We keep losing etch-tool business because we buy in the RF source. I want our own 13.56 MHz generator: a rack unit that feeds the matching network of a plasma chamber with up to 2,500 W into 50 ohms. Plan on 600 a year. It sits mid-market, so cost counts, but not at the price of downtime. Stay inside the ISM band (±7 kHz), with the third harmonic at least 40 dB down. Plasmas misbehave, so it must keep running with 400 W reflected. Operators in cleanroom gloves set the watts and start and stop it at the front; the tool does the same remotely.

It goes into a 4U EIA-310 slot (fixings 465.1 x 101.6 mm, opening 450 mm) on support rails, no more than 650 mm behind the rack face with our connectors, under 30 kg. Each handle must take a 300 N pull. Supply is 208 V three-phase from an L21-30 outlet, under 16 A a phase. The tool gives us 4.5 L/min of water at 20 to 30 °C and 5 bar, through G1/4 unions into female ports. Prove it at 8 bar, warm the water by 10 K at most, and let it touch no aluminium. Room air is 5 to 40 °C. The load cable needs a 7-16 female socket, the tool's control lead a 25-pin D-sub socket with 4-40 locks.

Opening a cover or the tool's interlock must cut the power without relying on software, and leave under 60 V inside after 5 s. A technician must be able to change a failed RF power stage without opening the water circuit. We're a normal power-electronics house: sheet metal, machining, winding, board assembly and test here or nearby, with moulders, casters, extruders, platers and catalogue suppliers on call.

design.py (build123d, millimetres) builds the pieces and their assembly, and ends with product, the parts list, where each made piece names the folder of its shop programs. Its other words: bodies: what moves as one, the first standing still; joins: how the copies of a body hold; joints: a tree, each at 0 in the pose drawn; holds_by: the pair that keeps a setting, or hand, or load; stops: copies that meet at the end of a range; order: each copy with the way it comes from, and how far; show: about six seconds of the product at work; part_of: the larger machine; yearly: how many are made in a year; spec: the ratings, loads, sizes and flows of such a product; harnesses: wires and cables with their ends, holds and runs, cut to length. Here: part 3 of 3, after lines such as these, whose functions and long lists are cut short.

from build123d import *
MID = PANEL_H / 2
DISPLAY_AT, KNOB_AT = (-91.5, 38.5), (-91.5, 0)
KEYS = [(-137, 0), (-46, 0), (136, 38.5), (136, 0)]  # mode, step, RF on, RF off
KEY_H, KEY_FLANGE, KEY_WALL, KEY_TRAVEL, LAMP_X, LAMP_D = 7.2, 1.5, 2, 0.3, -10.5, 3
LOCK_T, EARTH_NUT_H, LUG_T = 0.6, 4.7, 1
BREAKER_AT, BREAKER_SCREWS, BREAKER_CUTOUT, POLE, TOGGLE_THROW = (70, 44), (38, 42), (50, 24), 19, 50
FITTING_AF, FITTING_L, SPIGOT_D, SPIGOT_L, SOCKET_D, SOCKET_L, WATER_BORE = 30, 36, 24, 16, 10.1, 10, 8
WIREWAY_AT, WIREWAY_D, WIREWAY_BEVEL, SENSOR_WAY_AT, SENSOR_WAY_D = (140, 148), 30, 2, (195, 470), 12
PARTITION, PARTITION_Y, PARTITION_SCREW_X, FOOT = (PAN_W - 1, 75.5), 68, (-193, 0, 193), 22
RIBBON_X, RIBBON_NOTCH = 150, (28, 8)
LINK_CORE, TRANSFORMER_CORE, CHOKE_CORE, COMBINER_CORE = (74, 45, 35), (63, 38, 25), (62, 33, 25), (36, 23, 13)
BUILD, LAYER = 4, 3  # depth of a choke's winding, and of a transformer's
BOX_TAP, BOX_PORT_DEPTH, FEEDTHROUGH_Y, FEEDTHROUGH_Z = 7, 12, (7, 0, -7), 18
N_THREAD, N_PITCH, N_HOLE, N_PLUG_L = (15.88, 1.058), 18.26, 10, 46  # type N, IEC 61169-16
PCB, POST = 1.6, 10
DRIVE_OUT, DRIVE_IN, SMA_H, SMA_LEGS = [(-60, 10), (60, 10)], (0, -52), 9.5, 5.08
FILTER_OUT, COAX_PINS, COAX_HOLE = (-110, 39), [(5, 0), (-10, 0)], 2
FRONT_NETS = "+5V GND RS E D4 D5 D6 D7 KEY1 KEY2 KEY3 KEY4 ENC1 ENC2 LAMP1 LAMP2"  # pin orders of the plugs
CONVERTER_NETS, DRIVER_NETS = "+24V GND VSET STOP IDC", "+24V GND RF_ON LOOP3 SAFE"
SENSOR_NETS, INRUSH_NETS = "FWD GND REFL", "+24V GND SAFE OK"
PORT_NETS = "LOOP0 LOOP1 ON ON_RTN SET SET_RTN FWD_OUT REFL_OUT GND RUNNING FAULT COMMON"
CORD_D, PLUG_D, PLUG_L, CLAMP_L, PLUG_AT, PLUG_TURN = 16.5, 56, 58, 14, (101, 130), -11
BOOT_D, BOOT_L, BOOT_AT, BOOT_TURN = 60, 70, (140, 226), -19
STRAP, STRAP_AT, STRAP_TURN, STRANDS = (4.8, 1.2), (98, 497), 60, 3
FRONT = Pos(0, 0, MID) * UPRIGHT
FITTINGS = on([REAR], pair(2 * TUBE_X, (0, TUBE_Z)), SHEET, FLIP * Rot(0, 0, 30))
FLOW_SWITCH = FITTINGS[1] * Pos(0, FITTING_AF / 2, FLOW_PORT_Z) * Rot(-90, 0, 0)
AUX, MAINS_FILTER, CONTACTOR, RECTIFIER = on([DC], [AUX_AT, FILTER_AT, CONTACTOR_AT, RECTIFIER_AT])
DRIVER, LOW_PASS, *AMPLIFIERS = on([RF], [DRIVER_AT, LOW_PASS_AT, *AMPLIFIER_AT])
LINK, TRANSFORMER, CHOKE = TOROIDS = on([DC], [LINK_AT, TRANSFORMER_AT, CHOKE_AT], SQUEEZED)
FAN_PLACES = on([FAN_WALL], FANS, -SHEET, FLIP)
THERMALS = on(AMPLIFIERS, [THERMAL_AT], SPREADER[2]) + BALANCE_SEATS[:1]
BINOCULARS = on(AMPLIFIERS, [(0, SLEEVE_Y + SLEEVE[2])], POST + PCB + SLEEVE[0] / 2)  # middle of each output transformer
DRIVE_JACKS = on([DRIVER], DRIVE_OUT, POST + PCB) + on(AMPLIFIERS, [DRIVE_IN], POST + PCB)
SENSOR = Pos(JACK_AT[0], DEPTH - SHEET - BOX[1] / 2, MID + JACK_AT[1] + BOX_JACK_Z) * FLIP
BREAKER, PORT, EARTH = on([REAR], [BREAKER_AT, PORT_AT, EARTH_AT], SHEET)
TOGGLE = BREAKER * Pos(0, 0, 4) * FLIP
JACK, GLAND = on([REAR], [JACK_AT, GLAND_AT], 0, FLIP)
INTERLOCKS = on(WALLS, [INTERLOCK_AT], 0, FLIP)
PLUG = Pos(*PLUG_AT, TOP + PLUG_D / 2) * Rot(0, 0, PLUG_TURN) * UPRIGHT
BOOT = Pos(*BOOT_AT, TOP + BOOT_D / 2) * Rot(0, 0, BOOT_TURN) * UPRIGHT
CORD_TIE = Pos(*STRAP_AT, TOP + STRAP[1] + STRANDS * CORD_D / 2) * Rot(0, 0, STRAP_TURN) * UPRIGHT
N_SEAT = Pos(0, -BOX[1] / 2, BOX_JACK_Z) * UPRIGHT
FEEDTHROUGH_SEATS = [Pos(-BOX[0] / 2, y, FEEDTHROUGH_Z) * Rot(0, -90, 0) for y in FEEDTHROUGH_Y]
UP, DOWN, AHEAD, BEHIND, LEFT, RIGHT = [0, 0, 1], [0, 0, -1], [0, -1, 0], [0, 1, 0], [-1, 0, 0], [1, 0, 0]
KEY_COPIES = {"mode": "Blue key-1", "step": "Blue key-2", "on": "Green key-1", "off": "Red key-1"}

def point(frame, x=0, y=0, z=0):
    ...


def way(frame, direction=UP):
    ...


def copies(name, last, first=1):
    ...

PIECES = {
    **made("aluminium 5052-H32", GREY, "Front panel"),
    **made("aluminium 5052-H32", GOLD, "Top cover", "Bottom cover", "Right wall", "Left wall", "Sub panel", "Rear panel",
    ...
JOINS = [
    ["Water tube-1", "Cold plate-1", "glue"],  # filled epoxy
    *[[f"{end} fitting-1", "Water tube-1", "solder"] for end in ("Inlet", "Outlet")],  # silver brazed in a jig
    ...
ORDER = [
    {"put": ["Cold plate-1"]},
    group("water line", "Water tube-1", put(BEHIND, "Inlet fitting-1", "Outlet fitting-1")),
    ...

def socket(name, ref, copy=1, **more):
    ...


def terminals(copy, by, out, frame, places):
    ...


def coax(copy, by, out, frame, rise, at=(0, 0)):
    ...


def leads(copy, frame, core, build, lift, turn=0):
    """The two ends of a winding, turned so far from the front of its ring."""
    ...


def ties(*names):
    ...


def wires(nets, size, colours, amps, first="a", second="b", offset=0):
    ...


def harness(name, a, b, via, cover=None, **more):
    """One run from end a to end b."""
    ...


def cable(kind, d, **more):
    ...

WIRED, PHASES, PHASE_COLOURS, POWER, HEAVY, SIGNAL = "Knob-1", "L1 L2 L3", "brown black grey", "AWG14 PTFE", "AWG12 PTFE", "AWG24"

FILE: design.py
POLES, (WAY_X, WAY_Y) = (-1, 0, 1), WIREWAY_AT
CORD_COIL = ["gland", 320, [-56, 612, 133], [-15, 650, 136], [40, 626, 158], [58, 548, 184],
             "turn1", 690, [148, 440, 183], [132, 382, 183], [89, 347, 183], [38, 330, 183], [-14, 332, 183], [-56, 355, 183],
             [-78, 399, 186], [-62, 445, 193], [-15, 483, 200], [45, 508, 201],
             "turn2", 820, [160, 420, 201], [160, 348, 194], [130, 313, 185], [88, 294, 183], [17, 278, 183], [-34, 290, 183],
             [-79, 320, 185], [-110, 377, 191], [-95, 431, 203], [-28, 478, 217], [45, 505, 219],
             "turn3", 240, [155, 440, 220], [175, 360, 213], "boot", 99, "plug"]
LABEL, COAX_RISE = "numbered label", POST + PCB + 2.7

HARNESSES = [
    {"name": "Cord", "after": WIRED,
     "ends": {"plug": {"on": "Plug-1", "by": "lead", "at": point(PLUG, z=-PLUG_L - CLAMP_L), "out": way(PLUG, DOWN),
                       "after": "Plug-1"},
              "cut": {"by": "strip", "at": point(GLAND, z=-25), "along": AHEAD},
              "line": terminals("Breaker-1", "spade 6.3", AHEAD, BREAKER, [(k * POLE, 17, 51) for k in POLES]),
              "earth": {"on": "Earth stud-1", "by": "ring M5", "at": point(EARTH, z=LOCK_T + EARTH_NUT_H), "out": RIGHT,
                        "row": AHEAD}},
     "holds": {"gland": {"by": "Gland-1", "at": point(GLAND, z=8), "along": BEHIND}, **ties("mains"),
               "boot": {"by": "Boot-1", "at": point(BOOT, z=6 - BOOT_L), "along": way(BOOT)},
               **{f"turn{k + 1}": {"by": "Cord tie-1", "at": point(CORD_TIE, y=(k - 1) * CORD_D), "along": way(CORD_TIE)}
                  for k in range(STRANDS)}},
     "runs": [CORD_COIL, ["cut", 33, "gland"], {"via": ["cut", 95, "mains", 90, "line"], "cover": "sleeve"},
              ["cut", 200, [-72, 470, 150], [-112, 468, 150], [-98, 515, 138], "earth"]],
     "cables": [{"kind": "4x3.3 rubber cord", "d": CORD_D, "from": "plug", "to": "cut",
                 "cores": [[net, str(k), str(k), colour, amps] for k, (net, colour, amps) in enumerate(
                     (("L1", "brown", 12), ("L2", "black", 12), ("L3", "grey", 12), ("PE", "green-yellow", 0)), 1)]}],
     "wires": [*wires(PHASES, "AWG12", PHASE_COLOURS, 12, "cut", "line"), ["PE", "cut.4", "earth.1", "AWG12 green-yellow"]]},
    harness("Breaker to filter", terminals("Breaker-1", "spade 6.3", AHEAD, BREAKER, [(k * POLE, -17, 51) for k in POLES]),
            terminals("Mains filter-1", "spade 6.3", RIGHT, MAINS_FILTER, [(45, -12 * k, 25.4) for k in POLES]), [70],
            wires=wires(PHASES, POWER, PHASE_COLOURS, 12)),
    {"name": "Filtered mains", "after": WIRED,
     "ends": {"a": terminals("Mains filter-1", "spade 6.3", LEFT, MAINS_FILTER, [(-45, -12 * k, 25.4) for k in POLES]),
              "b": terminals("Contactor-1", "ferrule", BEHIND, CONTACTOR, [(10 * k, 29, 33) for k in POLES]),
              "aux": terminals("Auxiliary supply-1", "ferrule", AHEAD, AUX, [(x, -49.5, 14) for x in (-16, -7)])},
     "runs": [["a", 140, [-100, 415, 132], [-125, 385, 135], "b"], ["b", 75, "aux"]],
     "wires": wires(PHASES, POWER, PHASE_COLOURS, 12) + wires("L1 L2", POWER, PHASE_COLOURS, 0.5, "b", "aux")},
    harness("Switched mains", terminals("Contactor-1", "ferrule", AHEAD, CONTACTOR, [(10 * k, -29, 33) for k in POLES]),
            terminals("Rectifier-1", "flag", BEHIND, RECTIFIER, [(10 * k, 10.4, 17) for k in POLES]), [38],
            wires=wires("T1 T2 T3", POWER, PHASE_COLOURS, 12)),
    harness("Rectified", terminals("Rectifier-1", "spade 6.3", UP, RECTIFIER, [(x, -10, 20) for x in (-8, 8)]),
            socket("Inrush", "J1"), [125, [-120, 235, 150]], wires=wires("DC NEG", POWER, "red black", 14)),
    harness("Bus", socket("Inrush", "J2"), socket("Converter", "J1"), [150, [-90, 235, 118], [-103, 180, 116]], "twisted",
            wires=wires("NEG LINK", POWER, "black red", 14)),
    harness("Link choke", leads("Link winding-1", LINK, LINK_CORE, BUILD, BUILD, 75), socket("Converter", "J2"), [38],
            wires=wires("LINK BUS", HEAVY, "red red", 14)),
    harness("Primary", leads("Primary winding-1", TRANSFORMER, TRANSFORMER_CORE, LAYER, 2 * LAYER), socket("Converter", "J3"), [41],
            wires=wires("SENSED BLOCKED", HEAVY, "white white", 15)),
    harness("Secondary", leads("Secondary winding-1", TRANSFORMER, TRANSFORMER_CORE, 2 * LAYER, 2 * LAYER, 25),
            socket("Converter", "J4"), [38], wires=wires("SEC1 SEC2", HEAVY, "yellow yellow", 24)),
    harness("Output choke", leads("Choke winding-1", CHOKE, CHOKE_CORE, BUILD, BUILD, -30), socket("Converter", "J5"), [42],
            wires=wires("RECT RAIL", HEAVY, "red red", 24)),
    harness("Rail 1", socket("Converter", "J6"), socket("Amplifier", "J2"),
            [140, [115, 156, 115], [WAY_X - 4, WAY_Y + 6, MID], [118, 148, 66]], wires=wires("RAIL GND", HEAVY, "red black", 12)),
    harness("Rail 2", socket("Converter", "J7"), socket("Amplifier", "J2", 2),
            [130, [115, 136, 115], [WAY_X - 2, WAY_Y - 7, MID], "wireway", 88, "rail", 70],
            wires=wires("RAIL GND", HEAVY, "red black", 12)),
    {"name": "24 V and coil", "after": WIRED, "holds": ties("left", "middle", "right"),
     "ends": {"a": terminals("Auxiliary supply-1", "ferrule", AHEAD, AUX, [(x, -49.5, 14) for x in (22, 31)]),
              "coil": terminals("Contactor-1", "ferrule", BEHIND, CONTACTOR, [(x, 29, 15) for x in (0, 10)]),
              "b": socket("Control", "J1"), "c": socket("Control", "J11", keyed=LABEL), "inrush": socket("Inrush", "J3")},
     "runs": [["a", 55, "left", 88, "middle", 88, "right", 75, "b"], ["coil", 105, [-132, 372, 103], "left"],
              ["inrush", 90, "middle"], ["right", 62, "c"]],
     "wires": wires("+24V GND", "AWG20", "red black", 2.1) + wires("SAFE COIL", "AWG20", "orange blue", 0.13, "coil", offset=2)
     + wires(INRUSH_NETS, SIGNAL, "red black orange white", 0.08, "inrush", "c")},
    {"name": "Fans", "after": WIRED, "holds": ties("fan", "fans"),
     "ends": {"b": socket("Control", "J9"),
              **{f"fan{k}": terminals(f"Fan-{k}", "lead", RIGHT, place, [(-30, y, 22) for y in (-19, -17)])
                 for k, place in enumerate(FAN_PLACES, 1)}},
     "runs": [["fan1", 45, "fan", 150, [85, 101, 101], [104, 130, 101], "fans", 70, "b"], ["fan2", 90, [108, 130, 103], "fans"]],
     "wires": [wire for k in (1, 2) for wire in wires("+24V GND", SIGNAL, "red black", 0.1, f"fan{k}", offset=2 * k - 2)]},
    harness("Display", socket("Display", "J1", exit=UP), socket("Control", "J2", exit=AHEAD),
            [248, [RIBBON_X, 45, 162], [RIBBON_X, PARTITION_Y, 168], [RIBBON_X, 150, 150]],
            cables=[{"kind": "ribbon 16-way", "from": "a", "to": "b",
                     "cores": [[net, str(k), str(k), "grey", 0.45 if k < 3 else 0.01]
                               for k, net in enumerate(FRONT_NETS.split(), 1)]}]),
    harness("Converter control", socket("Control", "J3", keyed=LABEL), socket("Converter", "J8", keyed=LABEL), [150], "braid",
            wires=wires(CONVERTER_NETS, SIGNAL, "red black white blue yellow", 0.2)),
    harness("Driver control", socket("Control", "J4", keyed=LABEL), socket("Driver", "J1", keyed=LABEL),
            [60, "driver", 150, [WAY_X + 8, WAY_Y, MID], [120, 120, 55]], "braid",
            wires=wires(DRIVER_NETS, SIGNAL, "red black white orange violet", 1.3)),
    harness("Sensor", terminals("Feedthrough-2", "solder", RIGHT, SENSOR * FEEDTHROUGH_SEATS[1], [(0, y, 8) for y in FEEDTHROUGH_Y]),
            socket("Control", "J5", fitted_in_place=True), [145, [192, 490, 55], [*SENSOR_WAY_AT, MID], "sensor", 115],
            cables=cable("3x0.14 screened cable", 3.5, cores=[[net, str(k), str(k), colour, 0.01] for k, (net, colour) in enumerate(
                zip(SENSOR_NETS.split(), ("white", "black", "blue")), 1)])),
    harness("User port", terminals("User port-1", "solder", AHEAD, PORT, [(2.77 * (k - 6), -1.42, 10) for k in range(12)]),
            socket("Control", "J6"), [100, "port", 90], "braid",
            wires=wires(PORT_NETS, SIGNAL, "orange violet white grey blue brown yellow green black pink red white", 0.2)),
    harness("Flow switch", terminals("Flow switch-1", "lead", way(FLOW_SWITCH), FLOW_SWITCH, [(x, 0, 16) for x in (-1, 1)]),
            socket("Control", "J7"), [110, "flow", 80], wires=wires("LOOP2 LOOP3", SIGNAL, "orange violet", 0.2)),
    harness("Top cover switch", terminals("Cover switch-1", "solder", BEHIND, INTERLOCKS[0], [(-15, y, 7) for y in (0, 6)]),
            socket("Control", "J8"), [55], wires=wires("LOOP1 LOOP2", SIGNAL, "orange violet", 0.2)),
    harness("Bottom cover switch", terminals("Cover switch-2", "solder", AHEAD, INTERLOCKS[1], [(15, y, 7) for y in (0, 6)]),
            socket("Driver", "J6", keyed=LABEL), [100, "cover", 90], wires=wires("LOOP3 LOOP4", SIGNAL, "orange violet", 0.2)),
    *[harness(f"Thermal switch {k}",
              terminals(f"Thermal switch-{k}", "solder", AHEAD, THERMALS[k - 1], [(x, -15.5, 3) for x in (-2.5, 2.5)]),
              socket("Driver", ref, keyed=LABEL), via, wires=wires(nets, SIGNAL, "orange violet", 0.2))
      for k, ref, nets, via in ((1, "J4", "LOOP4 LOOP5", [120]), (2, "J5", "LOOP5 LOOP6", [150]),
                                (3, "J7", "LOOP6 SAFE", [55, "balance", 115, "between", 75]))],
    *[harness(f"Drive {k}", *[coax(f"Drive jack-{j}", "SMA", DOWN, DRIVE_JACKS[j - 1], SMA_H) for j in (k, k + 2)], [100],
              cables=cable("coax RG-316", 2.5, amps=0.5)) for k in (1, 2)],
    *[harness(f"Amplifier output {k}",
              terminals(f"Output winding-{k}", "lead", BEHIND, BINOCULARS[k - 1], [(x, 44, 0) for x in (-2, 2)]),
              socket("Filter", f"J{k}"), [60], "twisted", wires=wires(f"GND RF{k}", POWER, "black white", 3.6)) for k in (1, 2)],
    # On the filter board the core goes into a hole and the braid is soldered flat along a pad
    harness("RF output", coax("Filter board-1", "solder", RIGHT, LOW_PASS, COAX_RISE, FILTER_OUT),
            coax("Sensor jack-1", "N", AHEAD, SENSOR * N_SEAT, N_PLUG_L) | {"drawn": "Sensor plug-1", "after": "Sensor plug-1"},
            [95, "coax", 135, [148, 380, 60]],
            cables=cable("coax RG-142", 5, amps=7.1)),
]

product = {
    "name": "13.56 MHz RF generator, 2500 W",
    "yearly": 600,
    "part_of": "plasma etch or deposition tool",
    "pieces": PIECES,
    "bodies": {"frame": ["Cold plate-1"], "knob": ["Knob-1", "Encoder shaft-1"], "toggle": ["Breaker toggle-1"],
               "mode key": ["Blue key-1", "Key plunger-1"], "step key": ["Blue key-2", "Key plunger-2"],
               "on key": ["Green key-1", "Key plunger-3", "Light pipe-1"], "off key": ["Red key-1", "Key plunger-4", "Light pipe-2"]},
    "joins": JOINS,
    "joints": [
        {"name": "setpoint", "type": "hinge", "on": "frame", "moves": "knob", "at": point(FRONT, *KNOB_AT), "axis": BEHIND,
         "holds_by": ["Encoder-1", "Encoder shaft-1"]},
        {"name": "breaker", "type": "hinge", "on": "frame", "moves": "toggle", "at": point(TOGGLE), "axis": LEFT,
         "range": [0, TOGGLE_THROW], "holds_by": ["Breaker-1", "Breaker toggle-1"]},
        *[{"name": name, "type": "slide", "on": "frame", "moves": f"{name} key", "at": point(FRONT, *at), "axis": BEHIND,
           "range": [0, KEY_TRAVEL], "holds_by": [f"Key switch-{k}", f"Key plunger-{k}"]}
          for k, (name, at) in enumerate(zip(KEY_COPIES, KEYS), 1)]],
    "stops": [{"joint": name, "at": KEY_TRAVEL, "between": [f"Key plunger-{k}", f"Key switch-{k}"]}
              for k, name in enumerate(KEY_COPIES, 1)],  # spring and outer stop lie inside each switch
    "order": ORDER,
    "harnesses": HARNESSES,
    "show": [{"light": True, "seconds": 0.5}, {"move": {"mode": KEY_TRAVEL}, "seconds": 0.3}, {"move": {"mode": 0}, "seconds": 0.3},
             {"move": {"step": KEY_TRAVEL}, "seconds": 0.3}, {"move": {"step": 0}, "seconds": 0.3},
             {"move": {"setpoint": 540}, "seconds": 2.5},
             {"move": {"on": KEY_TRAVEL}, "seconds": 0.3}, {"move": {"on": 0}, "seconds": 1},
             {"move": {"off": KEY_TRAVEL}, "seconds": 0.3}, {"move": {"off": 0}, "seconds": 0.3},
             {"move": {"breaker": TOGGLE_THROW}, "seconds": 0.5}],
    "spec": {
        "volts": 208, "watts": 3850, "bar": 8, "range_c": [5, 40], "grams": 23000,
        "wetted": ["Water tube-1", "Inlet fitting-1", "Outlet fitting-1", "Flow switch-1"], "meets": ["water"],
        "mates": [["Front panel-1", "rack 19"], ["Output jack-1", "7-16 jack", point(JACK, z=22), BEHIND],
                  ["Inlet fitting-1", "G1/4"], ["Outlet fitting-1", "G1/4"]],
        "flows": [{"of": "water", "bar": 8, "in": point(FITTINGS[0], z=SPIGOT_L - 2), "out": point(FITTINGS[1], z=SPIGOT_L - 2),
                   "bore": 7}],
        "loads": [{"in": "Water tube-1", "bar": 8}, *[{"on": handle, "newtons": 300, "way": AHEAD} for handle in copies("Handle", 2)]],
    },
}
